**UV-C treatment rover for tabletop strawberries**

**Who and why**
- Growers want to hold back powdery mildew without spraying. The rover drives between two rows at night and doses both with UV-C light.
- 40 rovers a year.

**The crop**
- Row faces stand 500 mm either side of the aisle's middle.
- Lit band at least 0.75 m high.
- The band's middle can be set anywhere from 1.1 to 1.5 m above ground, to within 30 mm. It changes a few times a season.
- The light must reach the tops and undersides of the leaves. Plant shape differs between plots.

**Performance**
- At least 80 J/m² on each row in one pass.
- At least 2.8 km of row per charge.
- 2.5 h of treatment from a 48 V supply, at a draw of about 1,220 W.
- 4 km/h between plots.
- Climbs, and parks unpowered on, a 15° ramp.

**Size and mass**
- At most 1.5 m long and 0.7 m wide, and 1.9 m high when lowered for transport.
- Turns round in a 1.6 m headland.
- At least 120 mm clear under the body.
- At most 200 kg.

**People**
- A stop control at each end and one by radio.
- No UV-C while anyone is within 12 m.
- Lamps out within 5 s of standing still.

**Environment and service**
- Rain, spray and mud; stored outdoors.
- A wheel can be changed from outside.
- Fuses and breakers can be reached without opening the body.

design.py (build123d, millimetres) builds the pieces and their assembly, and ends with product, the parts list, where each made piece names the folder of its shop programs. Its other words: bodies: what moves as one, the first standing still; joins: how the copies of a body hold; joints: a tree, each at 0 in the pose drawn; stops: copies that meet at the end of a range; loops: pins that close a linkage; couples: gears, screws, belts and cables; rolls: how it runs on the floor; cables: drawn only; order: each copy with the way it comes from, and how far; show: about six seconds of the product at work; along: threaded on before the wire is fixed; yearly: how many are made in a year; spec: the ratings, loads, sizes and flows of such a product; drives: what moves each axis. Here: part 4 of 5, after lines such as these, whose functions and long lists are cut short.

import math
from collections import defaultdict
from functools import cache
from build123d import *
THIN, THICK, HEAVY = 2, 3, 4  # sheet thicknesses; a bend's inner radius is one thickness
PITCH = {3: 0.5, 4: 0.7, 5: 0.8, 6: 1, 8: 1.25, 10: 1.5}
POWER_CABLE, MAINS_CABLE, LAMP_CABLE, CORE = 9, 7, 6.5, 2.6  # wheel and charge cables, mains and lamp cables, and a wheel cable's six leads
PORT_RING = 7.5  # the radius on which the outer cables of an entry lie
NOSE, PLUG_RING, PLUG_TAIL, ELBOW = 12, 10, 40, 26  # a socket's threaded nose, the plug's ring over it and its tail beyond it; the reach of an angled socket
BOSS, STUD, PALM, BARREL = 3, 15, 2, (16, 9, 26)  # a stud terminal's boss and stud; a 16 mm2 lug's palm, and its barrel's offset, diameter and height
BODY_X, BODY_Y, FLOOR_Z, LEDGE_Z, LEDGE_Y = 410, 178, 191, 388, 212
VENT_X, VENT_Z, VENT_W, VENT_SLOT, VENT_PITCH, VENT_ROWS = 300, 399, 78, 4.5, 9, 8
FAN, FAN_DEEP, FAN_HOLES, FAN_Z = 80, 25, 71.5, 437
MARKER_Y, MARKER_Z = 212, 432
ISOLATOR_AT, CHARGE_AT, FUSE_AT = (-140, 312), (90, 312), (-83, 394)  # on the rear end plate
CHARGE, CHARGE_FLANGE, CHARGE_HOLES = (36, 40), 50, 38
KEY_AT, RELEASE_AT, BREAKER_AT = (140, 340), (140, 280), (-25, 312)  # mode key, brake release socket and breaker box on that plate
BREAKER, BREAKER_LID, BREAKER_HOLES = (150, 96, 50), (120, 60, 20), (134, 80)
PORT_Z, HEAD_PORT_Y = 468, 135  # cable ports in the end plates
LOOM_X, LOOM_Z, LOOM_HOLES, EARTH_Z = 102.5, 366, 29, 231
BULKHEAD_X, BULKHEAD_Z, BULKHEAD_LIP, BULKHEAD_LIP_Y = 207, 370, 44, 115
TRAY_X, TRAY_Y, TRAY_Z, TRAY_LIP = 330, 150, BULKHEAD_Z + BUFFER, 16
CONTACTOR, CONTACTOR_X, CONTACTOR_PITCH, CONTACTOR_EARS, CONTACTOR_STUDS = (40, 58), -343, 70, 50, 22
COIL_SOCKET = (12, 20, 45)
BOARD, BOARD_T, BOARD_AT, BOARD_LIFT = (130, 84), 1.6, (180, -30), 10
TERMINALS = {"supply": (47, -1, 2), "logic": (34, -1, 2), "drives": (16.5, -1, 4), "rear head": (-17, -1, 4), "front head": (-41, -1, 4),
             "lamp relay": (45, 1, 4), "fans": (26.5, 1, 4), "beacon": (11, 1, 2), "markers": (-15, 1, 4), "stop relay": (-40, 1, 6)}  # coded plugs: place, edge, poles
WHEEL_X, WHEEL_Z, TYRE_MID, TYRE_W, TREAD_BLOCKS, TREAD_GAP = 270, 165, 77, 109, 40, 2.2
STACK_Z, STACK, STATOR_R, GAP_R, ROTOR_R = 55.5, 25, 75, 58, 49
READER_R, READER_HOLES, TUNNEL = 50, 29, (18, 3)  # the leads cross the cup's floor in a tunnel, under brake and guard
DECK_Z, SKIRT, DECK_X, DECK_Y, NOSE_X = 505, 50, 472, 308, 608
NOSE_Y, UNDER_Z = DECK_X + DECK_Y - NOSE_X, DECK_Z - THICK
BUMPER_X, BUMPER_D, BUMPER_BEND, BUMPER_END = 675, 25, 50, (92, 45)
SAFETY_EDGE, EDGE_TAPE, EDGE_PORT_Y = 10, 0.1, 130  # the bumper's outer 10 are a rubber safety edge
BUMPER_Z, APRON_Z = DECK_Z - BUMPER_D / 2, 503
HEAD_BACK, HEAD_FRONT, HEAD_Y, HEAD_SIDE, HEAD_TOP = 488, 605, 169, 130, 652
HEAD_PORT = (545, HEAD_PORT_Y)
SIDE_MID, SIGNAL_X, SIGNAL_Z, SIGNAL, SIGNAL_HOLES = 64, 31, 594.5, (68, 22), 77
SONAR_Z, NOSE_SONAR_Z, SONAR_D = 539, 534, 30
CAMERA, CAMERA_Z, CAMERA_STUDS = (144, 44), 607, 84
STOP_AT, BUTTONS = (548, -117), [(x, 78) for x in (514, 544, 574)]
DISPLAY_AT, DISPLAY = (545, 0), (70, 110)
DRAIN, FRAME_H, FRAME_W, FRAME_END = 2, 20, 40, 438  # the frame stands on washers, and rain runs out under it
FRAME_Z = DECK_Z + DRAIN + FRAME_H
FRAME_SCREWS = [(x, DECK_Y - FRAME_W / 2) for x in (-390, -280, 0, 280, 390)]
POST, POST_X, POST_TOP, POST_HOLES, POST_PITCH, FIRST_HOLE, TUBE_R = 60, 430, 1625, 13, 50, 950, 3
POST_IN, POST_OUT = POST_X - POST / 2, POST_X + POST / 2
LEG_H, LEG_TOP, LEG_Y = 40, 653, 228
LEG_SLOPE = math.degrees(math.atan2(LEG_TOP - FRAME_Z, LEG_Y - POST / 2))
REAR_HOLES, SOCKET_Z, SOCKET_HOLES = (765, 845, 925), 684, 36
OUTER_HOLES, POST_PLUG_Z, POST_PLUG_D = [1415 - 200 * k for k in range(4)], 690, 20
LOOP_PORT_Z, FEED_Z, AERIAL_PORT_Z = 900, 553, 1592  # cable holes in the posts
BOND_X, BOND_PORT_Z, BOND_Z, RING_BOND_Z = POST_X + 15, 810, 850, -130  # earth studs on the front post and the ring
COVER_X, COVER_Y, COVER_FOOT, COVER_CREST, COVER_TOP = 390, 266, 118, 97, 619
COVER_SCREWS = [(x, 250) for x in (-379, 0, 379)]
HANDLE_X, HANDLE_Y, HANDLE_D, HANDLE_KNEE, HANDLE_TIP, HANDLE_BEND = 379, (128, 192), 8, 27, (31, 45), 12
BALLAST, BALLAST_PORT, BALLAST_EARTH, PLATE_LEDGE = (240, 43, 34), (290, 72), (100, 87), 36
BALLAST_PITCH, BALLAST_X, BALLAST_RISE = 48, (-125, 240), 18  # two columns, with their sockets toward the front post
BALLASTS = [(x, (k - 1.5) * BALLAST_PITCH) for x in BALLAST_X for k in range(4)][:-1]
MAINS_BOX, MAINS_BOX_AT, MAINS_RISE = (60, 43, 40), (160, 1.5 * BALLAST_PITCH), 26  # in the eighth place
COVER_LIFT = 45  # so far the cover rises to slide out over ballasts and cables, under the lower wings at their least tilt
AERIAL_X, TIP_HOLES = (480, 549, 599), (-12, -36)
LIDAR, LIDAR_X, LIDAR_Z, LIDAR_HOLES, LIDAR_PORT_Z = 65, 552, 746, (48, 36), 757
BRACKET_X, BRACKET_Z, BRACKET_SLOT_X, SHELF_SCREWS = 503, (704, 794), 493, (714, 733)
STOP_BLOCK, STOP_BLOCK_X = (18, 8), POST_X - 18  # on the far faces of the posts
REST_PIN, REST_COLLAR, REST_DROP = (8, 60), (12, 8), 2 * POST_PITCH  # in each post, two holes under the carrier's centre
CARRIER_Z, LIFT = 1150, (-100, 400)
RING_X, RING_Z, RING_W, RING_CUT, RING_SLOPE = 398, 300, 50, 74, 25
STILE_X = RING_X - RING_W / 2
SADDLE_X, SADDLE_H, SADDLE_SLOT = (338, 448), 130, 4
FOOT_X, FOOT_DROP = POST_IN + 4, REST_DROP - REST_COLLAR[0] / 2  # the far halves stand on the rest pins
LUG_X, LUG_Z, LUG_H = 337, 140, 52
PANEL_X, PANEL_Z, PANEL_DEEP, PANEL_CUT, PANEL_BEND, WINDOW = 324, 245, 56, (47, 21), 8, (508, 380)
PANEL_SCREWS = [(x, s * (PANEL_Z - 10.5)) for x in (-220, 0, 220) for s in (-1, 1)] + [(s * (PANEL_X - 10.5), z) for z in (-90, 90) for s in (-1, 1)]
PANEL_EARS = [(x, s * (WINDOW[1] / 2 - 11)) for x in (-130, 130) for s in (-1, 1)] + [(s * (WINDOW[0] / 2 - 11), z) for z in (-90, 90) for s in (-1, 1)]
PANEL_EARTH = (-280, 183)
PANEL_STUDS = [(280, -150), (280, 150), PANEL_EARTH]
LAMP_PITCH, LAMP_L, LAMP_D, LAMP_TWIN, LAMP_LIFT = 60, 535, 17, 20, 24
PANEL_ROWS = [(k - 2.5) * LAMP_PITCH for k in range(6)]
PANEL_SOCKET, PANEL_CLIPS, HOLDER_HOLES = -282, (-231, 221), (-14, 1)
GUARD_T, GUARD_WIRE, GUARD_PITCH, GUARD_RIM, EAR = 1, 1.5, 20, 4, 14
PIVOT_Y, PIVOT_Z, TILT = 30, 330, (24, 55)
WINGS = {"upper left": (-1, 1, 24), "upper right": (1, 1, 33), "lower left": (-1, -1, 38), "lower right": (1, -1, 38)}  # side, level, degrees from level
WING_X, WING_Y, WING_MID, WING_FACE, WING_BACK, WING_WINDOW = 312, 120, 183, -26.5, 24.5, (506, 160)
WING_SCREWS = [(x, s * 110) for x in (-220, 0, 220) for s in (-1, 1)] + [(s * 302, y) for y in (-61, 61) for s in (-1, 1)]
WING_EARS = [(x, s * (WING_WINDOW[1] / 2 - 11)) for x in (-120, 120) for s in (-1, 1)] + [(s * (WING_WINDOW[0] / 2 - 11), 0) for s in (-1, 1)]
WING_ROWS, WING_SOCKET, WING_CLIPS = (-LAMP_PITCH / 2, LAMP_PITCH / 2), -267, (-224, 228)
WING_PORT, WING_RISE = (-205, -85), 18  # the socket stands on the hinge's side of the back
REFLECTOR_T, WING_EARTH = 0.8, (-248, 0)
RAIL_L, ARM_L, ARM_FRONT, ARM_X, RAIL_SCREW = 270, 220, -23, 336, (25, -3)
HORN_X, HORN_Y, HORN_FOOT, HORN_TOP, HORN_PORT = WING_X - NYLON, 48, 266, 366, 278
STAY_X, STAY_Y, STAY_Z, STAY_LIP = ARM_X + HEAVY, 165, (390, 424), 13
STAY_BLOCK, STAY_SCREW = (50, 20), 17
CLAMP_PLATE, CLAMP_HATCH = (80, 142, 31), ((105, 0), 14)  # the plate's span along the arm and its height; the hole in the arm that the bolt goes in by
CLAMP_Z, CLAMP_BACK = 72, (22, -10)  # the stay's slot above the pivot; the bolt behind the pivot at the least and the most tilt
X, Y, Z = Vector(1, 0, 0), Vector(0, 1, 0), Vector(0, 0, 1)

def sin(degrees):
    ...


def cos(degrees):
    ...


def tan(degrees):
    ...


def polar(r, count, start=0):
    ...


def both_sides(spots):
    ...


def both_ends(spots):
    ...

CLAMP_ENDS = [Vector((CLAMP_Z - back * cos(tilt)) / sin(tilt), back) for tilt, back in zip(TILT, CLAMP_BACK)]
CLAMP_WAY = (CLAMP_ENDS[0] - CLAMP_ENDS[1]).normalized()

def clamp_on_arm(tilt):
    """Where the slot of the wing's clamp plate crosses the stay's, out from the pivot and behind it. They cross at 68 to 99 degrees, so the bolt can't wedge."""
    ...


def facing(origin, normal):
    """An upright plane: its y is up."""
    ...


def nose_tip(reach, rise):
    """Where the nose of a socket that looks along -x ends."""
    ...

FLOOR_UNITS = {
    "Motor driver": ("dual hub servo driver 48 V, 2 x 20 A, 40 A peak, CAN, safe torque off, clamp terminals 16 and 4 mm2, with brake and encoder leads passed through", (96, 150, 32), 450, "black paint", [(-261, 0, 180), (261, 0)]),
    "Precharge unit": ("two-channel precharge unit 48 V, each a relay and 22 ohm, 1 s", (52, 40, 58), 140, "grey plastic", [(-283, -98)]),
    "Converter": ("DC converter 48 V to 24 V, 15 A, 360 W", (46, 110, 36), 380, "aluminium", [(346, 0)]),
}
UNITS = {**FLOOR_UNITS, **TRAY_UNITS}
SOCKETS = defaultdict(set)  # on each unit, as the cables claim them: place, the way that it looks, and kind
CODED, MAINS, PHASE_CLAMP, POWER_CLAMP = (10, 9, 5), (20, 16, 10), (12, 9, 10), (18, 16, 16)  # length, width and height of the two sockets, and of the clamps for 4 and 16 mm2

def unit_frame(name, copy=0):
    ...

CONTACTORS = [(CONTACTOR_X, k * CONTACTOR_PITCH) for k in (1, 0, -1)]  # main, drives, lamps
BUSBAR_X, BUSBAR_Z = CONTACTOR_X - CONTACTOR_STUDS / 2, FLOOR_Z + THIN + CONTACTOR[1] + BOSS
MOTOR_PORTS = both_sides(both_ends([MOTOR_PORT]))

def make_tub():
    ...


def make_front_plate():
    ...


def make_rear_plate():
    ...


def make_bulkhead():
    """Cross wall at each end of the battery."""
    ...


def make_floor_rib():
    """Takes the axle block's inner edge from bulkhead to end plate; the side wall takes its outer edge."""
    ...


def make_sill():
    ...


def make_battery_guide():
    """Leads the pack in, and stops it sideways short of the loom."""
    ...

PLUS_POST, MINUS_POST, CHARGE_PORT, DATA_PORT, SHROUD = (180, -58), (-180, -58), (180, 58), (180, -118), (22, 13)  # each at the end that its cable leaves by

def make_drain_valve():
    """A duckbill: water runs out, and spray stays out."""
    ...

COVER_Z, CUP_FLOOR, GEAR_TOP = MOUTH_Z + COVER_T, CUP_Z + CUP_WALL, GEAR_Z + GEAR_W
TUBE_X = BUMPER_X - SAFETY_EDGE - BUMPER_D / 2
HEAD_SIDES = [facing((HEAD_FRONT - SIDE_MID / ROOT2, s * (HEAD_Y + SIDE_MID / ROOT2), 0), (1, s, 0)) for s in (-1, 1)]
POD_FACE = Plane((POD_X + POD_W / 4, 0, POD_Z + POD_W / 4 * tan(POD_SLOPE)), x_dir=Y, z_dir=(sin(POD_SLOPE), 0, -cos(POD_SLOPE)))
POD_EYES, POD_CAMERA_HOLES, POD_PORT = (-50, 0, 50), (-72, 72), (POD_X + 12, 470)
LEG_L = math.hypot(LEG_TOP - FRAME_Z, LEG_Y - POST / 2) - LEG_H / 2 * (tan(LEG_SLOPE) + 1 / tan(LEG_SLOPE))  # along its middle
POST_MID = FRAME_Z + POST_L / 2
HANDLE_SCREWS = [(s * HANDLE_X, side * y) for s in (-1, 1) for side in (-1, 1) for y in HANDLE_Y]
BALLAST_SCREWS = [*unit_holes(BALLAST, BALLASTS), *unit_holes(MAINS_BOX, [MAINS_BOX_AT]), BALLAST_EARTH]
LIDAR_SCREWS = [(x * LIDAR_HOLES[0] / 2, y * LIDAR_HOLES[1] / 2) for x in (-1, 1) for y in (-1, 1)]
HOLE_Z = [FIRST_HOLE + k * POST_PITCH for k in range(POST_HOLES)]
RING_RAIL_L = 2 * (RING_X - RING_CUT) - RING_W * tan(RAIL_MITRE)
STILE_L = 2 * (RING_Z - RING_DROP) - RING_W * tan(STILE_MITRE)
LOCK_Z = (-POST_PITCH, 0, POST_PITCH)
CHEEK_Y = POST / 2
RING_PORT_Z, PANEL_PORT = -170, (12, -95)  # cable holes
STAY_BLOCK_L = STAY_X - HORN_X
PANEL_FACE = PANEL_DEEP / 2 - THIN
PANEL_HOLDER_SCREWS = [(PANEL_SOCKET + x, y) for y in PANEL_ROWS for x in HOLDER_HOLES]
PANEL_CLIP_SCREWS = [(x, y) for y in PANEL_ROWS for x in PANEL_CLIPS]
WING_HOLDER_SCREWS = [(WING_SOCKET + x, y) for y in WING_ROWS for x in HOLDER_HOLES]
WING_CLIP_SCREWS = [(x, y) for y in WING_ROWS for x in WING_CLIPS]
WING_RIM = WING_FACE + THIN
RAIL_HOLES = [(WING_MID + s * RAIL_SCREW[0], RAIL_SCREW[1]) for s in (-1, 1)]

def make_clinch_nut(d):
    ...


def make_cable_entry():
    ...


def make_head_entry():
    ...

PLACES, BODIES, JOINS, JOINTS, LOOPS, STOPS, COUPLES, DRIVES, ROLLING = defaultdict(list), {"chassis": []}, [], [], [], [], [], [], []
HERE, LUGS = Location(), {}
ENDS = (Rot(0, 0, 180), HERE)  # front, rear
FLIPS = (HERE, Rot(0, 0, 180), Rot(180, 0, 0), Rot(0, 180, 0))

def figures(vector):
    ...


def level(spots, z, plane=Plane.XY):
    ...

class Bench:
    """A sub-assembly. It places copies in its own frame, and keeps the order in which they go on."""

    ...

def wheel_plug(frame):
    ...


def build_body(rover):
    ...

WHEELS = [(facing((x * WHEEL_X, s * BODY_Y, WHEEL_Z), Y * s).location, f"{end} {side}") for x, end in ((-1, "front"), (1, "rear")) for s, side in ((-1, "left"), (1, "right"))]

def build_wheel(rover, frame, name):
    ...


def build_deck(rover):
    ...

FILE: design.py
def earth_stud(bench, at, tube):
    """On the far face of a tube; masked for coating."""
    bench.fit("Weld stud", [at], Y * 15, join="weld", to=tube)
    bench.fit("Washer M5", [at + Y], Y * 15)
    bench.fit("Lock nut M5", [at + Y * 2], Y * 15)


def fit_spacers(bench, piece, wall, spots, **more):
    return bench.put(piece, [Pos(x, wall / 2, z) * Rot(0, 0, 90) for x, z in spots], Y * 70, **more)


def ballast_frames():
    """Each ballast and the mains box, with the tip of its socket."""
    units = [(Pos(x, y, FRAME_Z), BALLAST, BALLAST_RISE) for x, y in BALLASTS] + [(Pos(*MAINS_BOX_AT, FRAME_Z) * Rot(0, 0, 180), MAINS_BOX, MAINS_RISE)]
    return [(frame, frame * nose_tip(size[0] / 2 + NOSE, rise).location) for frame, size, rise in units]


def build_portal(rover):
    portal, middle = Bench("portal"), FRAME_Z - FRAME_H / 2
    lengthwise = Pos(0, DECK_Y - FRAME_W / 2, middle)
    sides = portal.put("Side tube", ENDS[0] * lengthwise)
    feet = portal.put("End tube", [Pos(s * POST_X, 0, middle) * Rot(0, 0, 90) for s in (-1, 1)], Z * 25, join="weld", to=sides)
    sides = sides + portal.put("Side tube", lengthwise, Z * 25, join="weld", to=feet)
    ledges = []
    for side, frame in zip(sides, ENDS):
        ledges.append(portal.put("Plate ledge", frame * Pos(0, 0, FRAME_Z - THICK), Z * 25, join="weld", to=[side]))
        portal.put("Tube cap", [frame * facing((s * FRAME_END, DECK_Y - FRAME_W / 2, middle), (s, 1, 0)).location for s in (-1, 1)], Z * 25, join="weld", to=[side])
    blocks, posts, spacers = [], [], []
    for s, name, frame, foot in zip((-1, 1), ("Front", "Rear"), ENDS, feet):
        post = portal.put(f"{name} post", Plane((s * POST_X, 0, POST_MID), x_dir=Z, z_dir=-X).location, X * (s * 70), join="weld", to=[foot])
        down = Vector(0, cos(LEG_SLOPE), -sin(LEG_SLOPE))
        leg = Plane(Vector(0, POST / 2, LEG_TOP - LEG_H / 2 / cos(LEG_SLOPE)) + down * (LEG_L / 2), x_dir=down, z_dir=X).location
        portal.put("Leg", [Pos(s * POST_X, 0, 0) * turn * leg for turn in ENDS], X * (s * 70), join="weld", to=[foot, *post])
        portal.put("Post cap", Pos(s * POST_X, 0, POST_TOP - THIN), Z * 10, join="weld", to=post)
        portal.put("Top arm", frame * Pos(0, 0, POST_TOP), X * (s * 20), join="weld", to=post)
        portal.put("Lidar bracket", frame, X * (s * 20), join="weld", to=post)
        heights = [CARRIER_Z + LIFT[0] - FOOT_DROP - STOP_BLOCK[1] / 2, CARRIER_Z + LIFT[1] + (SADDLE_H + STOP_BLOCK[1]) / 2]
        blocks.append(portal.put("Stop block", [facing((s * STOP_BLOCK_X, POST / 2, z), Y).location for z in heights], Y * 10, join="weld", to=post))
        posts.append(post)
    earth_stud(portal, Vector(-BOND_X, POST / 2, BOND_Z), posts[0])
    for s, post in zip((-1, 1), posts):
        portal.fit("Snap bush", [(s * POST_OUT, 0, z) for z in (LIDAR_PORT_Z, AERIAL_PORT_Z)], X * (s * 15), join="snap", to=post)
        portal.fit("Post plug", [(s * POST_OUT, 0, POST_PLUG_Z)], X * (s * 12), join="press", to=post)
        spacers.append(fit_spacers(portal, "Post spacer", THICK, [(s * POST_X, z) for z in HOLE_Z], join="glue", to=post))
    portal.fit("Small grommet", [(-BOND_X, POST / 2, BOND_PORT_Z)], Y * 15, join="snap", to=posts[0])
    portal.put("Post entry", Plane((-POST_X, POST / 2, LOOP_PORT_Z), x_dir=Z, z_dir=Y).location, Y * 15, join="snap", to=posts[0])
    portal.put("Post entry", facing((-POST_IN, 0, FEED_Z), X).location, X * 15, join="snap", to=posts[0])
    for s, side, ledge in zip((-1, 1), sides, ledges):
        portal.fit("Clinch nut M5", [(x, s * y, FRAME_Z - 2 * THICK) for x, y in COVER_SCREWS], Z * -10, join="press", to=ledge)
        portal.fit("Frame washer", [(x, s * y, FRAME_Z - FRAME_H) for x, y in FRAME_SCREWS], Z * -10, join="glue", to=[side])
    portal.unit(["Beacon base", "Beacon lens"], Pos(-AERIAL_X[0], 0, POST_TOP), Z * 20)
    for piece, x in (("Puck antenna", -AERIAL_X[1]), ("Radio stop antenna", AERIAL_X[1]), ("Disc antenna", AERIAL_X[0])):
        portal.put(piece, Pos(x, 0, POST_TOP), Z * 20)
    portal.put("Stub antenna", [Pos(s * AERIAL_X[2], 0, POST_TOP) for s in (-1, 1)], Z * 20)
    portal.fit("Aerial nut", level(both_ends([(x, 0) for x in AERIAL_X]), POST_TOP - THIN), Z * -70)
    portal.put("Service socket", facing((POST_X, -POST / 2, SOCKET_Z), -Y).location, Y * -25)
    portal.fit("Black screw M3x8", [(POST_X + s * SOCKET_HOLES / 2, -POST / 2 - 3, SOCKET_Z) for s in (-1, 1)], Y * -20)
    for s, name, frame in zip((-1, 1), ("front", "rear"), ENDS):
        lidar = Bench(f"{name} lidar", frame)
        shelf = lidar.put("Lidar shelf", HERE)
        for side in (-1, 1):
            lidar.fit("Clinch nut M5", [(BRACKET_SLOT_X, side * (LIDAR / 2 - THIN), z) for z in SHELF_SCREWS], Y * (-side * 10), join="press", to=shelf)
        lidar.unit(["Lidar base", "Lidar dome"], Pos(LIDAR_X, 0, LIDAR_Z), Z * 20)
        lidar.fit("Screw M3x6", [(LIDAR_X + x, y, LIDAR_Z - THIN) for x, y in LIDAR_SCREWS], Z * -12)
        portal.take(lidar, X * (s * 40))
    for side in (-1, 1):
        portal.fit("Screw M5x10", [(s * BRACKET_SLOT_X, side * (LIDAR / 2 + THICK), z) for s in (-1, 1) for z in SHELF_SCREWS], Y * (side * 15))
    rover.take(portal, Z * 200)
    rover.fit("Washer M6", level(both_sides(FRAME_SCREWS), FRAME_Z - FRAME_H + THIN), Z * 40)
    rover.fit("Screw M6x16", level(both_sides(FRAME_SCREWS), FRAME_Z - FRAME_H + THIN + 1.6), Z * 40)
    for s, foot in zip((-1, 1), feet):
        rover.fit("Long snap bush", [(s * POST_X, 0, UNDER_Z)], Z * -40, join="snap", to=[foot])

    gear = Bench("ballast plate")
    plate = gear.put("Ballast plate", Pos(0, 0, FRAME_Z))
    gear.put("Ballast dam", Pos(0, 0, FRAME_Z), Z * 15, join="glue", to=plate)
    gear.fit("Mains entry", level([BALLAST_PORT], FRAME_Z), Z * 15, join="snap", to=plate)
    *ballasts, (box, inlet) = ballast_frames()
    gear.put("Ballast", [frame for frame, _ in ballasts], Z * 40)
    gear.put("Mains box", box, Z * 45)
    gear.fit("Screw M4x10", level(BALLAST_SCREWS, FRAME_Z - THICK), Z * -15)
    gear.fit("Lock nut M4", level([BALLAST_EARTH], FRAME_Z), Z * 15)
    rover.take(gear, Z * 20, Y * -600)
    rover.put("Ballast plug", [tip for _, tip in ballasts], X * -15, Z * 50)
    rover.put("Mains plug", inlet, X * 15, Z * 50)

    cover = Bench("ballast cover")
    hat = cover.put("Ballast cover", HERE)
    for piece, frame in zip(("Cover end", "Closed cover end"), ENDS):
        cover.put(piece, frame * Pos(COVER_X - 2 * THIN, 0, 0), Z * -100, join="weld", to=hat)
    cover.put("Handle", [frame * Pos(HANDLE_X, s * sum(HANDLE_Y) / 2, FRAME_Z + THIN) for frame in ENDS for s in (-1, 1)], Z * 100)
    cover.fit("Screw M4x10", level(HANDLE_SCREWS, FRAME_Z), Z * -15)
    rover.take(cover, Z * COVER_LIFT, Y * -600)
    rover.fit("Black cap screw M5x12", level(both_sides(COVER_SCREWS), FRAME_Z + THIN), Z * 20)
    return blocks, spacers


def fit_lamps(bench, rows, holders, clips, socket, z, up):
    """Each lamp is pressed into its two clips, and then pushed onto its holder until it latches."""
    for k, row in enumerate(rows):
        base, tube = bench.unit(["Lamp base", "Lamp tube"], Plane((socket, row, z), x_dir=X, z_dir=up).location, X * 12, up * 60)
        JOINS.extend([[base, holders[k], "snap"], *[[clip, tube, "clamp"] for clip in clips[2 * k : 2 * k + 2]]])


def fit_window(bench, piece, ears, z, inward):
    """A panel's face, with the nuts for its guard pressed in from behind. z is the level of its outside."""
    face = Bench(f"{bench.name} {piece.lower()}", bench.frame, bench.body)
    sheet = face.put(piece, Pos(0, 0, min(z, z + inward.Z * THIN)))
    face.fit("Clinch nut M3", level(ears, z + inward.Z * THIN), inward * 10, join="press", to=sheet)
    bench.take(face, inward * -10)
    return sheet


def fit_guard(bench, piece, ears, z, up):
    bench.put(piece, Plane((0, 0, z), x_dir=X, z_dir=up).location, up * 10)
    bench.fit("Screw M3x6", level(ears, z + up.Z * GUARD_T), up * 12)


def wing_frames(name):
    """The wing's own frame on its pivot, and that of its panel, whose lamp holders always lie toward the front."""
    side, height, tilt = WINGS[name]
    out, back = Vector(0, side * cos(tilt), height * sin(tilt)), Vector(0, -side * sin(tilt), height * cos(tilt))
    pivot = Plane((0, side * PIVOT_Y, CARRIER_Z + height * PIVOT_Z), x_dir=out.cross(back), z_dir=back).location
    return pivot, pivot * Pos(0, WING_MID, 0) * Rot(0, 0, 90 - 90 * side * height)


def wing_socket(name):
    """In its panel's frame."""
    side, height, _ = WINGS[name]
    return Pos(WING_PORT[0], side * height * WING_PORT[1], WING_BACK + THIN)


def wing_plug(name):
    return wing_frames(name)[1] * wing_socket(name) * nose_tip(ELBOW, WING_RISE).location


def build_wing(name):
    body, (side, height, tilt) = f"{name} wing", WINGS[name]
    pivot, frame = wing_frames(name)
    panel, floor = Bench(f"{name} panel", frame, body), WING_BACK - REFLECTOR_T
    wall = panel.put("Wing wall", HERE)
    back = panel.put("Wing back", Pos(0, 0, WING_BACK + THIN / 2) * Rot(90 - 90 * side * height, 0, 0) * Pos(0, 0, -THIN / 2), Y * -130, join="weld", to=wall)
    rim = panel.put("Wing rim", Pos(0, 0, WING_RIM), Y * -130, join="weld", to=wall)
    other = panel.put("Wing wall", Rot(0, 0, 180), Y * -130, join="weld", to=back + rim)
    for s in (-1, 1):
        for half, y in ((wall, RAIL_SCREW[0]), (other, -RAIL_SCREW[0])):
            panel.fit("Clinch nut M5", [(s * (WING_X - THIN), y, RAIL_SCREW[1])], X * (-s * 25), join="press", to=half)
    panel.put("Wing socket", wing_socket(name), Z * 25)
    panel.put("Panel nut M20", wing_socket(name) * Pos(0, 0, -THIN) * Rot(180, 0, 0), Z * -60)
    panel.fit("Stud M4x10", level([WING_EARTH], WING_BACK + THIN), Z * -15, join="press", to=back)
    panel.put("Reflector", Pos(0, 0, WING_BACK), Z * -60)
    panel.fit("Lock nut M4", level([WING_EARTH], floor), Z * -60)
    holders = panel.put("Lamp holder", [Pos(WING_SOCKET, y, floor) * Rot(180, 0, 0) for y in WING_ROWS], Z * -60)
    clips = [panel.unit(["Lamp clip", "Clip foot"], Pos(x, y, floor) * Rot(180, 0, 0), Z * -60)[0] for x, y in WING_CLIP_SCREWS]
    panel.fit("Screw M3x8", level(WING_HOLDER_SCREWS + WING_CLIP_SCREWS, WING_BACK + THIN), Z * 12)
    fit_lamps(panel, WING_ROWS, holders, clips, WING_SOCKET, floor, -Z)
    fit_window(panel, "Wing bezel", WING_EARS, WING_FACE, Z)
    panel.fit("Screw M3x6", level(WING_SCREWS, WING_FACE), Z * -12)
    fit_guard(panel, "Wing guard", WING_EARS, WING_FACE, -Z)

    wing, clamps, here, way = Bench(body, pivot, body), [], clamp_on_arm(tilt), Vector(0, CLAMP_WAY.X, CLAMP_WAY.Y)
    run, to_hatch = [round((end - here).dot(CLAMP_WAY), 3) for end in CLAMP_ENDS[::-1]], (Vector(CLAMP_HATCH[0]) - here).dot(CLAMP_WAY)
    wing.take(panel)
    for s, hand in ((1, "Left"), (-1, "Right")):
        clamp, outer = f"{name} clamp {len(clamps) + 1}", Bench(f"{body} {hand.lower()} arm", pivot, body)
        wing.put(f"{hand} rail", HERE, X * (s * 30))
        arm = outer.put(f"{hand} arm", HERE)
        plate = outer.put("Clamp plate", Pos(min(s * ARM_X, s * STAY_X), 0, 0), X * (s * 10), join="weld", to=arm)
        bolt = outer.put("Clamp bolt", Plane((s * ARM_X, here.X, here.Y), x_dir=way, z_dir=X * -s).location, way * to_hatch, X * (-s * 40), body=clamp)
        wing.take(outer, X * (s * 45))
        wing.fit("Cap screw M5x16", level(RAIL_HOLES, s * (WING_X + 2 * HEAVY), Plane.YZ), X * (s * 35))
        at = wing.point((s * STAY_X, here.X, here.Y))
        JOINTS.append({"name": clamp, "type": "slide", "on": body, "moves": clamp, "at": at, "axis": wing.way(way), "range": run})
        LOOPS.append({"between": ["carrier", clamp], "type": "slot", "at": at, "axis": [1, 0, 0], "along": [0, 1, 0]})
        STOPS.extend({"joint": clamp, "at": end, "between": bolt + plate} for end in run)
        clamps.append((clamp, Vector(at), plate[0], bolt + plate))
    hinge = {"name": body, "type": "hinge", "on": "carrier", "moves": body, "at": wing.point((0, 0, 0)), "axis": wing.way(X), "range": [end - tilt for end in TILT]}
    JOINTS.insert(-2, hinge)
    STOPS.extend({"joint": body, "at": end, "between": clamps[0][3]} for end in hinge["range"])
    return wing, hinge, clamps


def build_centre_panel():
    panel = Bench("centre panel", Plane((0, 0, CARRIER_Z), x_dir=X, z_dir=Y).location, "carrier")
    rim, floor = panel.put("Centre rim", Pos(0, 0, PANEL_FACE - THICK)), THIN - PANEL_FACE
    walls = [panel.put("Centre wall", frame, Z * -10, join="weld", to=rim)[0] for frame in ENDS[::-1]]
    face = fit_window(panel, "Centre face", PANEL_EARS, -PANEL_DEEP / 2, Z)
    JOINS.extend([wall, *face, "weld"] for wall in walls)
    for wall, frame, s in zip(walls, ENDS[::-1], (1, -1)):
        panel.put("Centre ear", [Pos(0, s * LUG_Z, 0) * turn for turn in ENDS], Z * 40, join="weld", to=[wall])
        panel.fit("Grommet", [(-s * PANEL_X, -s * PANEL_PORT[1], PANEL_PORT[0])], X * (-s * 12), join="snap", to=[wall])
    panel.fit("Stud M4x10", level(PANEL_STUDS, -PANEL_DEEP / 2), Z * 15, join="press", to=face)

    frame = Bench("lamp frame", panel.frame, "carrier")
    frame.put("Lamp frame", Pos(0, 0, -PANEL_FACE))
    clips = [frame.unit(["Lamp clip", "Clip foot"], Pos(x, y, floor), Z * 20)[0] for x, y in PANEL_CLIP_SCREWS]
    frame.fit("Screw M3x8", level(PANEL_CLIP_SCREWS, -PANEL_FACE), Z * -12)
    panel.take(frame, Z * 65)
    panel.fit("Lock nut M4", level(PANEL_STUDS, floor), Z * 60)
    holders = panel.put("Lamp holder", [Pos(PANEL_SOCKET, y, floor) for y in PANEL_ROWS], Z * 60)
    panel.fit("Screw M3x8", level(PANEL_HOLDER_SCREWS, -PANEL_DEEP / 2), Z * -12)
    fit_lamps(panel, PANEL_ROWS, holders, clips, PANEL_SOCKET, floor, Z)
    fit_window(panel, "Centre lid", PANEL_EARS, PANEL_DEEP / 2, -Z)
    panel.fit("Screw M3x6", level(PANEL_SCREWS, PANEL_DEEP / 2), Z * 15)
    for s in (-1, 1):
        fit_guard(panel, "Centre guard", PANEL_EARS, s * PANEL_DEEP / 2, Z * s)
    return panel


def build_carrier(rover, blocks, spacers):
    centre = Pos(0, 0, CARRIER_Z)
    carrier = Bench("carrier", centre, "carrier")
    lift = {"name": "carrier height", "type": "slide", "on": "chassis", "moves": "carrier", "at": [0, 0, CARRIER_Z], "axis": [0, 0, 1], "range": list(LIFT), "after": {}}
    JOINTS.append(lift)
    rail = Plane((0, 0, RING_Z - RING_W / 2), x_dir=X, z_dir=-Y).location
    stile = Plane((-STILE_X, 0, 0), x_dir=-Z, z_dir=Y).location
    corner = Plane(((RING_RAIL_L / 2 + STILE_X) / 2, 0, (RING_Z - RING_W / 2 + STILE_L / 2) / 2), x_dir=(cos(RING_SLOPE), 0, -sin(RING_SLOPE)), z_dir=-Y).location
    top = carrier.put("Ring rail", rail)
    corners = carrier.put("Ring corner", [flip * corner for flip in FLIPS[:2]], Y * 70, join="weld", to=top)
    stiles = carrier.put("Ring stile", FLIPS[3] * stile, Y * 70) + carrier.put("Cable stile", stile, Y * 70)
    corners = corners + carrier.put("Ring corner", [flip * corner for flip in FLIPS[2:]], Y * 70)
    bottom = carrier.put("Ring rail", FLIPS[2] * rail, Y * 70, join="weld", to=corners[2:])
    JOINS.extend([piece, stiles[k % 2], "weld"] for k, piece in enumerate(corners))
    for upright, flip in zip(stiles, FLIPS[::3]):
        carrier.put("Ring lug", [flip * Pos(0, 0, s * LUG_Z) for s in (-1, 1)], Y * -60, join="weld", to=[upright])
    horns = carrier.put("Horn", list(FLIPS[:2]), Z * 20, join="weld", to=top) + carrier.put("Horn", list(FLIPS[2:]), Z * -20, join="weld", to=bottom)
    earth_stud(carrier, Vector(-STILE_X, POST / 2, RING_BOND_Z), stiles[1:])
    for height, tube in ((1, top), (-1, bottom)):
        carrier.put("Rail entry", Plane((-HORN_PORT, 0, height * RING_Z), x_dir=X, z_dir=Z * height).location, Z * (height * 15), join="snap", to=tube)
    carrier.put("Ring entry", facing((-STILE_X, POST / 2, RING_PORT_Z), Y).location, Y * 15, join="snap", to=stiles[1:])
    carrier.fit("Grommet", [(RING_W - RING_X, *PANEL_PORT)], X * 15, join="snap", to=stiles[1:])
    corners = [(s, height) for height in (1, -1) for s in (1, -1)]
    for horn, (s, height) in zip(horns, corners):
        carrier.fit("Clinch nut M5", [(s * (HORN_X - THICK), y, height * (PIVOT_Z + CLAMP_Z)) for y in (-STAY_SCREW, STAY_SCREW)], X * (-s * 10), join="press", to=[horn])

    hung = []
    for name, (side, height, tilt) in WINGS.items():
        wing, hinge, clamps = build_wing(name)
        carrier.take(wing, Vector(wing.way(Y)) * 120)
        carrier.put("Wing plug", centre.inverse() * wing_plug(name), X * -15, Vector(wing.way(Z)) * 30, body=wing.body)
        hung.append((height, hinge, clamps))
        for s in (-1, 1):
            spot = lambda x: [(s * x, side * PIVOT_Y, height * PIVOT_Z)]
            carrier.put("Pivot washer", Plane(spot(HORN_X)[0], z_dir=X * s).location, Y * (side * 40))
            carrier.fit("Pivot bolt", spot(WING_X + 2 * HEAVY), X * (s * 35))
            carrier.fit("Lock nut M8", spot(HORN_X - THICK), X * (-s * 20))
        if height < 0:
            lift["after"][hinge["name"]] = TILT[0] - tilt
    for flip, (s, height) in zip(FLIPS, corners):
        carrier.put("Stay block", flip * Pos(HORN_X + STAY_BLOCK_L / 2, 0, PIVOT_Z + CLAMP_Z), X * (s * 50))
        stay = carrier.put("Stay", flip, X * (s * 30))
        carrier.fit("Screw M5x40", [(s * (STAY_X + THIN), y, height * (PIVOT_Z + CLAMP_Z)) for y in (-STAY_SCREW, STAY_SCREW)], X * (s * 45))
        for hinge, (clamp, at, plate, _) in [(hinge, c) for level_, hinge, clamps in hung if level_ == height for c in clamps if c[1].X * s > 0]:
            carrier.fit("Washer M5", [at + X * (s * THIN) - Z * CARRIER_Z], X * (s * 20), body=clamp)
            carrier.fit("Lock nut M5", [at + X * (s * (THIN + 1)) - Z * CARRIER_Z], X * (s * 20), body=clamp)
            hinge["holds_by"] = [plate, *stay]
    rover.take(carrier, Z * 60, Y * -700)

    for s, name, frame, stops, tubes in zip((-1, 1), ("front", "rear"), FLIPS[::-3], blocks, spacers):
        fit_spacers(rover, "Ring spacer", THIN, [(s * STILE_X, CARRIER_Z + z) for z in LOCK_Z], body="carrier")  # after the lamp cables' plugs have passed; the saddle shuts them in
        bracket = Bench(f"{name} saddle", centre * frame, "carrier")
        saddle = bracket.put(f"{name.title()} far saddle", Rot(180, 0, 0))
        bracket.fit("Weld nut M8", [(POST_X, CHEEK_Y + HEAVY, z) for z in LOCK_Z], Y * 15, join="weld", to=saddle)
        rover.take(bracket, Y * 60)
        rover.put("Saddle half", centre * frame, Y * -60, body="carrier")
        rover.fit("Black cap screw M8x80", [(s * STILE_X, -CHEEK_Y - HEAVY, CARRIER_Z + z) for z in LOCK_Z], Y * -90, body="carrier")
        for piece, y in (("Washer M8", 0), ("Lock nut M8", 1.6)):
            rover.fit(piece, [(s * STILE_X, CHEEK_Y + HEAVY + y, CARRIER_Z + z) for z in LOCK_Z], Y * 20, body="carrier")
        STOPS.extend({"joint": lift["name"], "at": end, "between": [*saddle, block]} for end, block in zip(LIFT, stops))
        # Two people set the 24 kg carrier by hand, with the ring's nuts slack. It stands on the rest pins while the lock bolts are out, and these line the bolts up
        # with the post's holes. The pins are moved one at a time, a step at a time; before the two lowest steps the lower wings are set to their least tilt
        rest, at = f"{name} rest pin", [s * POST_X, POST / 2, CARRIER_Z - REST_DROP]
        pin = rover.put("Rest pin", facing(at, Y).location, Y * UNPINNED, body=rest)
        JOINTS.append({"name": rest, "type": "slide", "on": "chassis", "moves": rest, "at": at, "axis": [0, 1, 0], "range": [0, UNPINNED], "comes_out": True})
        STOPS.append({"joint": rest, "at": 0, "between": [*pin, tubes[HOLE_Z.index(at[2])]]})
        lift["after"][rest] = UNPINNED
        # All twelve bolts are drawn to 20 N m: 12.5 kN, which is 140 MPa in a spacer tube and in the wall that it stands on
        for k, z in enumerate(LOCK_Z):
            lock, at = f"{name} lock bolt {k + 1}", [s * POST_X, -CHEEK_Y - HEAVY, CARRIER_Z + z]
            rover.fit("Black cap screw M8x80", [at], Y * -90, body=lock)
            JOINTS.append({"name": lock, "type": "screw", "on": "carrier", "moves": lock, "at": at, "axis": [0, -1, 0], "pitch": PITCH[8], "range": [0, UNLOCKED], "comes_out": True})
            lift["after"][lock], lift["holds_by"] = UNLOCKED, [*saddle, f"{name.title()} post-1"]
    rover.take(build_centre_panel(), Y * 400)
    spots = [(s * LUG_X, CARRIER_Z + height * LUG_Z) for s, height in corners]
    rover.fit("Screw M6x16", level(spots, THICK, Plane.XZ), Y * -45, body="carrier")
    rover.fit("Lock nut M6", level(spots, -THICK, Plane.XZ), Y * 45, body="carrier")


UNLOCKED, UNPINNED = 360 * 80 / PITCH[8], 90  # the degrees that draw a lock bolt right out, and the millimetres for a rest pin
# Welded pieces are coated as one, before any bought piece but a weld nut or a clinch part goes on; the order runs unit by unit
# Screws that have no lock nut go in with medium thread locker
ROVER = Bench("rover")
build_body(ROVER)
for wheel_frame, wheel_name in WHEELS:
    build_wheel(ROVER, wheel_frame, wheel_name)
build_deck(ROVER)
build_carrier(ROVER, *build_portal(ROVER))


# ---------------------------------------------------------------- cables
RED, DARK, GREY, BLUE, PTFE = "#b3261e plastic", "black rubber", "grey plastic", "#2a5ca8 plastic", "white plastic"
EARTH, STOP_CABLE = "#7fb52a plastic", "#e3cf17 plastic"
LANE = BULKHEAD_Z + 8  # between the bulkheads' lips and the tray
LOOM = {"feed": (168.5, 374.5), "plus": (160, 373.5), "minus": (160, 380.5), "bus": (168.5, 383)}  # each cable's place in the far wall's clips; nothing lies over the battery
BOX_BACK, BOX_FOOT, BOX_TOP = BODY_X - THIN - BREAKER[2], BREAKER_AT[1] - BREAKER[1] / 2, BREAKER_AT[1] + BREAKER[1] / 2
MAIN, DRIVE, LAMPS = range(3)  # the contactors
FRONT, REAR = range(2)  # the drivers
EARTH_STUD = Vector(0, THIN + 8 - BODY_Y, EARTH_Z)
CABLES = []


def lead(d, finish, *route, bend=5):
    """A cable from end to end through corners, which are rounded to so many diameters. A body's name makes the corners after it ride on that body."""
    body, bodies, p = "chassis", [], []
    for item in route:
        if isinstance(item, str):
            body = item
        else:
            bodies.append(body)
            p.append(Vector(item))
    ways, spans = [(b - a).normalized() for a, b in zip(p, p[1:])], [(b - a).length for a, b in zip(p, p[1:])]
    reach = [0, *(tan(a.get_angle(b) / 2) for a, b in zip(ways, ways[1:])), 0]
    through = [(bodies[0], p[0], ways[0])]
    for k in range(1, len(p) - 1):
        radius = min(bend * d, *(spans[j] / (reach[j] + reach[j + 1] + 1e-9) for j in (k - 1, k)))
        through += [(bodies[k], p[k] + way * (s * radius * reach[k]), way) for s, way in ((-1, ways[k - 1]), (1, ways[k]))]
    through.append((bodies[-1], p[-1], ways[-1]))
    kept = [b for a, b in zip([None] + through, through) if a is None or (a[1] - b[1]).length > 0.5]
    CABLES.append({"d": d, "finish": finish, "through": [[name, figures(at), figures(way)] for name, at, way in kept]})


def placed(frame, *spots):
    return [(frame * Pos(spot)).position for spot in spots]


def strand(corners, offset):
    """One cable of a bundle: it keeps its place beside the bundle's middle through every bend."""
    p, offset = [Vector(c) for c in corners], Vector(offset)
    out = [p[0] + offset]
    for a, b, c in zip(p, p[1:], p[2:] + p[-1:]):
        way = (b - a).normalized()
        mitre = (way + (c - b).normalized()).normalized() if c != b else way
        out.append(out[-1] + way * ((b - out[-1]).dot(mitre) / way.dot(mitre)))
    return out


def socket(unit, at, way, kind=CODED, copy=0):
    """Gives a unit a socket or a clamp. Its mouth is where the cable ends."""
    SOCKETS[unit].add((at, tuple(way), kind))
    return placed(unit_frame(unit, copy), Vector(at) + way * kind[2])[0]


def lid(unit, end, y, z, copy=0, kind=CODED):
    """From a socket on top of a unit, at its front end, its middle or its rear end, up to a height."""
    length, _, high = UNITS[unit][1]
    mouth = socket(unit, (end * (length - kind[0] - 2) / 2, y, high), Z, kind, copy)
    return [mouth, Vector(mouth.X, mouth.Y, z)]


def onto(*args):
    return lid(*args)[::-1]

def end_face(unit, end, y, z, x, kind=CODED):
    """From a socket in the front or rear face of a unit on the tray, straight out."""
    mouth = socket(unit, (end * UNITS[unit][1][0] / 2, y, z), X * end, kind)
    return [mouth, Vector(x, mouth.Y, mouth.Z)]


def driver(clamp, z, copy):
    """From one of a driver's four power clamps: plus out and in, minus out and in."""
    return lid("Motor driver", 0, 18 * (clamp - 1.5), z, copy, POWER_CLAMP)


def loom(name, start, end):
    return [(x, *LOOM[name]) for x in (start, end)]


def terminal(name, z, out=20, along=0):
    """From a plug of the control board, up to a height."""
    x, side, _ = TERMINALS[name]
    at = Vector(BOARD_AT[0] + x + along, BOARD_AT[1] + side * BOARD[1] / 2, TRAY_Z + BOARD_LIFT + BOARD_T + 4)
    return [at, at + Y * (side * out), Vector(at.X, at.Y + side * out, z)]


def wire_supply():
    post, row, beyond = SHROUD[0] / 2, FLOOR_UNITS["Motor driver"][4][REAR][0], -TRAY_X - 20
    (fuse_in, fuse_out), (switch_in, switch_out), lugs = LUGS["Fuse holder"], LUGS["Isolator"], LUGS["Contactor"]
    (x, y), low = MINUS_POST, switch_out.Z
    lead(8, RED, (PLUS_POST[0] + post, PLUS_POST[1], LANE), fuse_in)
    lead(8, RED, fuse_out, fuse_out - X * 28, switch_in - X * 28, switch_in, bend=3)
    lead(8, RED, switch_out, (283, switch_out.Y, low), (283, LOOM["feed"][0], low), *loom("feed", 283, lugs[MAIN].X), lugs[MAIN] + Z * 28, lugs[MAIN], bend=3)
    lead(8, RED, lugs[DRIVE], lugs[DRIVE] + Z * 26, *driver(1, lugs[DRIVE].Z + 26, FRONT)[::-1], bend=3)
    lead(8, RED, lugs[LAMPS], lugs[LAMPS] + Z * 22, (beyond, -128, 350), *end_face("Inverter", -1, -63, 50, beyond, POWER_CLAMP)[::-1], bend=3)
    lead(8, DARK, (x - post, y - 4.5, LANE), (beyond, y - 4.5, LANE), (beyond, y - 4.5, 442), *end_face("Inverter", -1, -40, 50, -310, POWER_CLAMP)[::-1], bend=3)
    lead(8, DARK, (x - post, y + 4.5, LANE), (-282, y + 4.5, LANE), (-282, y + 4.5, 325), *driver(3, 280, FRONT)[::-1], bend=3)
    lead(6, RED, *driver(0, 290, FRONT), *loom("plus", -row, row + 12), *driver(1, 325, REAR)[::-1], bend=3)  # on from the front driver to the rear one
    lead(6, DARK, *driver(2, 335, FRONT), *loom("minus", -row, row), *driver(3, 290, REAR)[::-1], bend=3)
    for y, stud, high in ((-12, (BUSBAR_X, CONTACTORS[LAMPS][1]), 296), (0, (BUSBAR_X + CONTACTOR_STUDS, CONTACTORS[LAMPS][1]), 284), (12, (BUSBAR_X + CONTACTOR_STUDS, CONTACTORS[DRIVE][1]), 291)):
        lead(3, RED, *lid("Precharge unit", -1, y, high), (*stud, high), (*stud, BUSBAR_Z + STUD), bend=3)
    # Through the breaker box: the converter's feed, the 24 V for control board and brakes, and the charge lead
    lead(4, RED, (switch_out.X + BARREL[2] - 4, switch_out.Y + 8, low + BARREL[0]), (switch_out.X + BARREL[2] - 4, BREAKER_AT[0] - BREAKER[0] / 2, low + BARREL[0]))
    lead(4, RED, *onto("Converter", 1, -8, BOX_FOOT))
    lead(6, GREY, *lid("Converter", 1, 8, BOX_FOOT))
    lead(4, DARK, *driver(2, 266, REAR), *onto("Converter", -1, 12, 266), bend=3)
    lead(5, GREY, (BOX_BACK, -25, 300), (342, -25, 300), (342, -25, 452), *terminal("supply", 452)[::-1], bend=3)
    (y, z), (port_x, port_y) = CHARGE_AT, CHARGE_PORT
    lead(POWER_CABLE, DARK, (BODY_X - THIN - CHARGE[1], y, z), (330, y, z), (330, 32, z), (BOX_BACK, 32, z), bend=3)
    lead(POWER_CABLE, DARK, (BOX_BACK, 5, 345), (322, 5, 345), (275, port_y, LANE), (port_x + post, port_y, LANE), bend=3)
    lead(4, EARTH, *earth_lane(0, -255), (-255, -168, 412), (-255, -85, 412), (-210, -85, 412), bend=3)


def earth_lane(place, x):
    """From the tub's stud up the near wall, and forward through its clip."""
    y = -168 + 7 * place
    return [EARTH_STUD, Vector(-20 * place, -156, EARTH_Z + 14), Vector(-20 * place, -156, 330), Vector(-20 * place, y, LANE), Vector(x, y, LANE)]


def wire_wheels():
    """The sheath ends inside the axle. Three phases and the Hall lead go on to the stator, the other two leads to brake and encoder."""
    low, high, sheath = CUP_FLOOR + 1.4, CUP_FLOOR + 4, 20
    for frame, _ in WHEELS:
        tail, axle = placed(wheel_plug(frame), (0, 0, PLUG_TAIL))[0], placed(frame, (0, 0, sheath))[0]
        lead(POWER_CABLE, DARK, tail, (axle.X, tail.Y, WHEEL_Z), axle, bend=4)
        rise = lambda x, y, z: [(0.7 * x, 0.7 * y, sheath), (x, y, sheath + 12), (x, y, z)]
        for x, lane in both_ends([(1.35, 4.3), (4.05, 7.1)]):
            lead(CORE, PTFE, *placed(frame, *rise(x, 2, low), (x, 11.5, low), (lane, 20, low), (lane, GAP_R + 2, low)), bend=3)
        lead(CORE, GREY, *placed(frame, *rise(-1.35, -0.6, high), (-1.35, 25, high)), bend=3)
        lead(CORE, GREY, *placed(frame, *rise(1.35, -0.6, high), (1.35, 15, high), (0, 23, low), (0, READER_R - 2.8, low)), bend=3)
    for x, y in MOTOR_PORTS:  # from each socket: three phases and a signal lead, over the contactors or under the breaker box
        copy, side, over = int(x > 0), math.copysign(1, x * y), 254 if x > 0 else 276
        for k, (d, finish, kind) in enumerate([(3.6, DARK, PHASE_CLAMP)] * 3 + [(4, GREY, CODED)]):
            pin = (x, y + math.copysign(4.4, y) * (k - 1.5))
            lead(d, finish, (*pin, FLOOR_Z + 16), (*pin, over), *onto("Motor driver", 1, side * (22 + 10.5 * k), over, copy, kind), bend=3)


def wire_controls():
    bus_in, bus_out = -68, 68
    lead(4, BLUE, *terminal("drives", 432, 42), (261, -166, 432), (261, -166, 340), *onto("Motor driver", 1, bus_in, 305, REAR), bend=3)
    lead(5, BLUE, *lid("Motor driver", 1, bus_out, 345, REAR), *loom("bus", 303, -303), *onto("Motor driver", 1, bus_in, 330, FRONT), bend=3)
    lead(4, BLUE, *lid("Motor driver", 0, -64, 330, REAR), (268, DATA_PORT[1], LANE), (DATA_PORT[0] + SHROUD[0] / 2, DATA_PORT[1], LANE), bend=3)
    lead(4, BLUE, *lid("Motor driver", 1, bus_out, 325, FRONT), (-340, -30, 360), (-340, -30, 440), *onto("Inertial unit", -1, 0, 440), bend=3)
    lead(4, BLUE, *lid("Inertial unit", 1, 0, 468), *onto("Computer", -1, -35, 468))
    lead(5, GREY, *terminal("logic", 510, 28), *onto("Computer", 1, -45, 510))
    lead(4, GREY, *lid("Computer", 1, -20, 466), *onto("Router", -1, -20, 466))
    lead(4, BLUE, *lid("Computer", 1, 25, 466), *onto("Router", -1, 25, 466))
    lead(4, GREY, *lid("Computer", -1, -48, 473), *onto("GNSS receiver", 1, 30, 473))
    lead(4, GREY, *terminal("lamp relay", 442), *onto("Lamp relay", -1, -20, 442))
    for s in (-1, 1):
        start = terminal("fans", 470 + 10 * (s < 0), along=3.8 * s)
        lead(3, GREY, *start, (start[-1].X, s * 190, start[-1].Z), (s * 235, s * 215, 454), (s * (VENT_X - FAN / 2), s * 215, 454))
        start, lamp = terminal("markers", 494 + 2 * s, 30, 3.8 * s), lambda x, side: (s * x, side * MARKER_Y, MARKER_Z)
        lead(2.5, GREY, *start, (start[-1].X, 180, start[-1].Z), (s * 365, 180, start[-1].Z), lamp(365, 1), lamp(BODY_X - 12, 1))
        lead(2.5, GREY, lamp(BODY_X - 12, 1), lamp(385, 1), lamp(385, -1), lamp(BODY_X - 12, -1))


def wire_stop_circuit():
    (key_y, key_z), alley, flank = KEY_AT, 17, -UNITS["Safety relay"][1][1] / 2
    rear = lambda y, z, x: end_face("Safety relay", 1, y, z, x)
    lead(5, GREY, *terminal("stop relay", 488), *onto("Safety relay", -1, -20, 488), bend=3)
    lead(4, STOP_CABLE, *lid("Computer", 1, -32, 484), *onto("Safety relay", -1, -40, 484), bend=3)
    # Forward between inverter and computer: the contactors' coils and mirror contacts, the precharge unit, and the front driver's torque-off and encoder leads
    coils = [[Vector(x + COIL_SOCKET[0], y + COIL_SOCKET[1], z) for z in (FLOOR_Z + THIN + COIL_SOCKET[2], 315)] for x, y in CONTACTORS]
    for k, (d, source) in enumerate([(4, lid("Motor driver", 1, 7, 330, FRONT)), *[(3, coil) for coil in coils], (3, lid("Precharge unit", 1, 0, 320))]):
        mouth, x = socket("Safety relay", (-68, flank, 8 + 12 * k), -Y), -338 - 6 * k
        lead(d, STOP_CABLE, *source, (x, alley, 362 - 4 * k), (x, alley, mouth.Z), (mouth.X, alley, mouth.Z), mouth, bend=3)
    lead(4, STOP_CABLE, *rear(-36, 60, 345), (345, 58, 365), *onto("Motor driver", 1, 7, 320, REAR), bend=3)
    lead(4, STOP_CABLE, *lid("Radio stop", -1, -15, 438), rear(3, 46, 0)[0], bend=3)
    pilot = (CHARGE_AT[0] + 10, CHARGE_AT[1] + 10)
    lead(3, STOP_CABLE, *rear(14, 60, 352), (352, *pilot), (BODY_X - THIN - CHARGE[1], *pilot), bend=3)
    # The brakes' 24 V: breaker box, safety relay, mode key, drivers; or release socket, mode key, drivers
    lead(4, GREY, *rear(-10, 60, 345), (398, 35, 452), (398, 35, BOX_TOP), bend=3)
    lead(5, STOP_CABLE, *rear(34, 60, 358), (358, key_y, key_z), (BODY_X - 30, key_y, key_z), bend=3)
    lead(4, GREY, (390, RELEASE_AT[0], RELEASE_AT[1] + 10), (390, key_y, key_z - 10))
    lead(4, GREY, (388, key_y - 10, key_z), (388, 80, key_z), (315, 50, 330), *onto("Motor driver", 1, -7, 300, REAR), bend=3)


def wire_end(s, frame, name):
    """The head unit, the floor camera and the post at one end. Six cables fill the head's entry in the end plate, and five the post's."""
    def out(d, finish, source, port, place, *onward):
        way = [(TRAY_X - 10, port + place[0], source[-1].Z), (BODY_X - 30, port + place[0], PORT_Z + place[1])]
        lead(d, finish, *source, *placed(frame, *way, *onward), bend=3)

    def riser(x, y, place, z):
        return [(x - 0.7 * place[1], y + place[0], high) for high in (PORT_Z + place[1], z)]

    (x, y), screen, front = DISPLAY_AT, HEAD_TOP - 14, s < 0
    middle, (bottom, right, high_right, high_left, left) = (0, 0), polar(PORT_RING, 5, 270)
    out(5, GREY, terminal(f"{name} head", 497 if front else 506), HEAD_PORT_Y, middle, *riser(*HEAD_PORT, middle, 595), (x, y + 30, 595), (x, y + 30, screen))
    out(4, STOP_CABLE, lid("Safety relay", s, 10, 486), HEAD_PORT_Y, high_left, *riser(*HEAD_PORT, high_left, 570), (*STOP_AT, 570), (*STOP_AT, HEAD_TOP + THICK - 44))
    out(4, STOP_CABLE, lid("Safety relay", s, 24, 491), HEAD_PORT_Y, high_right, *riser(*HEAD_PORT, high_right, NOSE_SONAR_Z), (x + 5, 0, NOSE_SONAR_Z), (HEAD_FRONT - 28, 0, NOSE_SONAR_Z))
    out(4, BLUE, lid("Computer", s, 48 if s > 0 else -10, 481), HEAD_PORT_Y, right, *riser(*HEAD_PORT, right, CAMERA_Z), (555, 50, CAMERA_Z), (HEAD_FRONT - 26, 50, CAMERA_Z))
    pod = [(440, HEAD_PORT_Y + left[0], PORT_Z + left[1]), (POD_PORT[0], HEAD_PORT_Y + left[0], POD_PORT[1]), (POD_PORT[0], 60, POD_PORT[1]), POD_FACE.from_local_coords((60, -4, -25))]
    out(4, BLUE, lid("Computer", s, 37 if s > 0 else -22, 476), HEAD_PORT_Y, left, *pod)
    strip = TUBE_X + SAFETY_EDGE - 2
    edge = [(565, HEAD_PORT_Y, PORT_Z - PORT_RING), (590, EDGE_PORT_Y, PORT_Z), (strip, EDGE_PORT_Y, PORT_Z), (strip, EDGE_PORT_Y, BUMPER_Z - BUMPER_D / 2)]
    out(4, STOP_CABLE, lid("Safety relay", s, 38, 496), HEAD_PORT_Y, bottom, *edge)
    sensors = [(side, u, z, deep) for side in HEAD_SIDES for u, z, deep in ((0, SONAR_Z, 28), (-SIGNAL_X, SIGNAL_Z - 15, 14), (SIGNAL_X, SIGNAL_Z - 15, 14))]
    for (plane, u, z, deep), dy in zip(sensors, (-24, -32, -40, 24, 32, 40)):
        spot = (x - 20, y + dy)
        lead(2.5, GREY, *placed(frame, (*spot, screen), (*spot, z), *[plane.from_local_coords((u, z, -w)) for w in (deep + 14, deep)]))
    reset, pins = BUTTONS[0], HEAD_TOP + THICK - 22
    lead(2, GREY, *placed(frame, (STOP_AT[0] - 10.5, STOP_AT[1], 618), (reset[0], STOP_AT[1], 618), (*reset, 618), (*reset, pins)))
    for k, spot in enumerate(BUTTONS[1:]):
        lead(2, GREY, *placed(frame, *[(x + 12 * k, y + 43, z) for z in (screen, 622)], (*spot, 622), (*spot, pins)))

    right, top, left, bottom = polar(PORT_RING, 4)
    out(5, BLUE, lid("Router", s, -8, 489), 0, middle, *riser(POST_X, 0, middle, 535), (POST_X + 14, 0, 570), (POST_X + 14, 0, LIDAR_PORT_Z), (LIDAR_X - LIDAR / 2 - 22, 0, LIDAR_PORT_Z))
    receiver = lid("GNSS receiver", s, 5, 484 if front else 500)
    sources = [terminal("beacon", 498, 14), receiver] if front else [receiver, lid("Radio stop", -1, 10, 494)]
    for source, aerial_x, place in zip([*sources, lid("Router", s, 8, 494)], AERIAL_X, (left, right, top)):
        dy, beside_bolts, low = 0.7 * place[0], (POST_X + 20, 2.6 * place[0] + 1.4 * place[1]), AERIAL_PORT_Z - 2
        out(4, DARK, source, 0, place, *riser(POST_X, 0, place, 535), (*beside_bolts, 570), (*beside_bolts, 1500), (POST_X + 12, dy, 1570), (POST_X + 12, dy, low), (aerial_x, 0, low), (aerial_x, 0, POST_TOP - 12))
    if front:
        stud = [*earth_lane(1, -280), Vector(-280, -161, 479)]
        post = [(BOND_X, -9, 570), (BOND_X, -9, BOND_PORT_Z), (BOND_X, -52, BOND_PORT_Z), (BOND_X, -POST / 2 - 4, BOND_Z - 4)]
        out(4, EARTH, stud, 0, bottom, *riser(POST_X, 0, bottom, 535), *post)
    else:
        out(4, BLUE, lid("Router", s, 22, 477), 0, bottom, *riser(POST_X, 0, bottom, 560), (POST_X, 12, 600), (POST_X, 12, SOCKET_Z), (POST_X, 18 - POST / 2, SOCKET_Z))


def wire_lamps():
    *ballasts, (_, inlet) = ballast_frames()
    (box_x, box_y), mid, tail = MAINS_BOX_AT, FRAME_Z + BALLAST[2] / 2, placed(inlet, (0, 0, PLUG_TAIL))[0]
    lead(MAINS_CABLE, DARK, *end_face("Inverter", 1, -60, 50, 300, MAINS), (372, -15, 442), (372, -15, BOX_TOP), bend=3)
    lead(MAINS_CABLE, DARK, (372, 15, BOX_TOP), (372, 15, 453), *onto("Lamp relay", 1, -15, 453, 0, MAINS), bend=3)
    lead(MAINS_CABLE, DARK, *lid("Lamp relay", 0, 22, tail.Z, 0, MAINS), tail, bend=3)
    for x, y in BALLASTS:  # mains, looped from the box to both columns, and from one ballast to the next
        if y < box_y:
            along = x + 100 if (x, y + BALLAST_PITCH) in BALLASTS else box_x
            lead(6, DARK, (along, y + BALLAST[1] / 2, mid), (along, y + BALLAST_PITCH - BALLAST[1] / 2, mid))
    lead(6, DARK, (box_x - MAINS_BOX[0] / 2, box_y, mid), (BALLAST_X[0] + BALLAST[0] / 2, box_y, mid))
    lead(2.5, EARTH, (box_x - MAINS_BOX[0] / 2, BALLAST_EARTH[1], mid + 5), (*BALLAST_EARTH, mid + 5), (*BALLAST_EARTH, FRAME_Z + 7))
    (x, y), across, tip = PANEL_EARTH, PANEL_PORT[0] - 4, 10 - PANEL_DEEP / 2
    lead(2, EARTH, "carrier", *[(u, w, CARRIER_Z - v) for u, v, w in ((4 - PANEL_X, 5 - PANEL_PORT[1], across), (-310, 5 - PANEL_PORT[1], across), (-310, y, across), (x, y, across), (x, y, tip))])

    near, far, low, ring_z, bond_z = 60, 116, 690, CARRIER_Z + RING_PORT_Z, CARRIER_Z + RING_BOND_Z  # the service loop
    lead(4, EARTH, (-BOND_X, POST / 2 + 12, BOND_Z), (-BOND_X, near, BOND_Z), (-BOND_X, near, low), "carrier", (-BOND_X, far, low), (-BOND_X, far, bond_z), (-STILE_X, far, bond_z), (-STILE_X, POST / 2 + 12, bond_z))
    trunk = [(-368, 0, FEED_Z), (-POST_X, 0, FEED_Z), (-POST_X, 0, LOOP_PORT_Z), (-POST_X, near, LOOP_PORT_Z), (-POST_X, near, low), (-POST_X, far, low), (-POST_X, far, ring_z), (-STILE_X, far, ring_z), (-STILE_X, POST / 2, ring_z)]
    strands = [strand(trunk, (0, *spot)) for spot in [(0, 0), *polar(PORT_RING, 6)]]
    strands.sort(key=lambda way: round(way[-1].Z, 1))
    goals = [*[name for name in WINGS if "lower" in name], 0, 1, 2, *[name for name in WINGS if "upper" in name]]
    starts, over = [], FRAME_Z + BALLAST[2] + LAMP_CABLE / 2 + 0.25
    for _, tip in ballasts:  # the rear column's cables lie on the front one, over its gaps
        tail, bend = placed(tip, (0, 0, PLUG_TAIL), (0, 0, PLUG_TAIL + 14))
        starts.append([tail, bend] + [Vector(x, tail.Y + BALLAST_PITCH / 2, over) for x in (12, -325)] * (tail.X > 0))
    fanned = sorted(zip(strands, goals), key=lambda two: (round(two[0][0].Y, 1), two[0][0].Y * (two[0][0].Z - FEED_Z)))
    for start, (way, goal) in zip(sorted(starts, key=lambda run: run[-1].Y), fanned):
        feed = [*start, *way[:5], "carrier", *way[5:-1]]
        if goal in WINGS:
            side, height, _ = WINGS[goal]
            frame, lane = wing_frames(goal)[1], side * (LAMP_CABLE / 2 + 1)
            ring = [(-STILE_X - 12, -80), (-STILE_X - 12, 235)] * (height > 0) + [(-345, RING_Z - 30), (-HORN_PORT, RING_Z - 30), (-HORN_PORT, RING_Z + 85)]
            turn = [(way[-1].X, lane, way[-1].Z), (way[-1].X, lane, way[-1].Z + height * 50)]
            plug = placed(wing_plug(goal), (0, 0, PLUG_TAIL + 26), (0, 0, PLUG_TAIL))
            lead(LAMP_CABLE, PTFE, *feed, *turn, *[(u, lane, CARRIER_Z + height * z) for u, z in ring], f"{goal} wing", *plug, bend=3)
            (x, y, _), pins, end = wing_socket(goal).position, WING_BACK - 10, WING_SOCKET - 32  # inside: behind the reflector, and round its end
            lead(2, EARTH, f"{goal} wing", *placed(frame, (x - 10, y, pins + 3), (end - 5, y, pins + 3), (end - 5, 0, 7), (*WING_EARTH, 7), (*WING_EARTH, WING_BACK + THIN - 10)), bend=3)
            for row in WING_ROWS:
                beside_earth = y + math.copysign(3, row)
                lead(3.5, PTFE, f"{goal} wing", *placed(frame, (x - 9.5, beside_earth, pins), (end, beside_earth, pins), (end, row, 0), (WING_SOCKET - 20, row, 0)), bend=3)
        else:
            (dy, dz), row, holder = polar(3.8, 3, 180)[goal], CARRIER_Z + PANEL_ROWS[2 * goal + 1], PANEL_SOCKET - 1 - 7 * goal
            y, z = PANEL_PORT[0] + dy, CARRIER_Z + PANEL_PORT[1] + dz
            inside = [(holder, y, z), (holder, 18, row - 14), (holder, 10, row + 14)] if goal else [(8 - PANEL_X, y, z), (PANEL_SOCKET - 20, y - 2, z)]
            lead(LAMP_CABLE, PTFE, *feed, (way[-1].X, 0, way[-1].Z), (-STILE_X - 2, y, z), *inside, bend=3)
            lead(3.5, PTFE, "carrier", *[(PANEL_SOCKET - 10, -6, row - w) for w in (22, LAMP_PITCH - 22)])


wire_supply()
wire_wheels()
wire_controls()
wire_stop_circuit()
for end_sign, end_frame, end_name in zip((-1, 1), ENDS, ("front", "rear")):
    wire_end(end_sign, end_frame, end_name)
wire_lamps()

if __name__ == "__main__":
    assembly = Compound(children=[
        *[place * make_tub() for place in PLACES["Tub"]],  # Tub
        *[place * make_front_plate() for place in PLACES["Front plate"]],  # Front plate
        *[place * make_rear_plate() for place in PLACES["Rear plate"]],  # Rear plate
        *[place * make_bulkhead() for place in PLACES["Bulkhead"]],  # Bulkhead
        *[place * make_clinch_nut(6) for place in PLACES["Clinch nut M6"]],  # Clinch nut M6
        *[place * make_floor_rib() for place in PLACES["Floor rib"]],  # Floor rib
        *[place * make_sill() for place in PLACES["Sill"]],  # Sill
        *[place * make_battery_guide() for place in PLACES["Battery guide"]],  # Battery guide
        *[place * make_drain_valve() for place in PLACES["Drain valve"]],  # Drain valve
        *[place * make_cable_entry() for place in PLACES["Cable entry"]],  # Cable entry
        *[place * make_head_entry() for place in PLACES["Head entry"]],  # Head entry
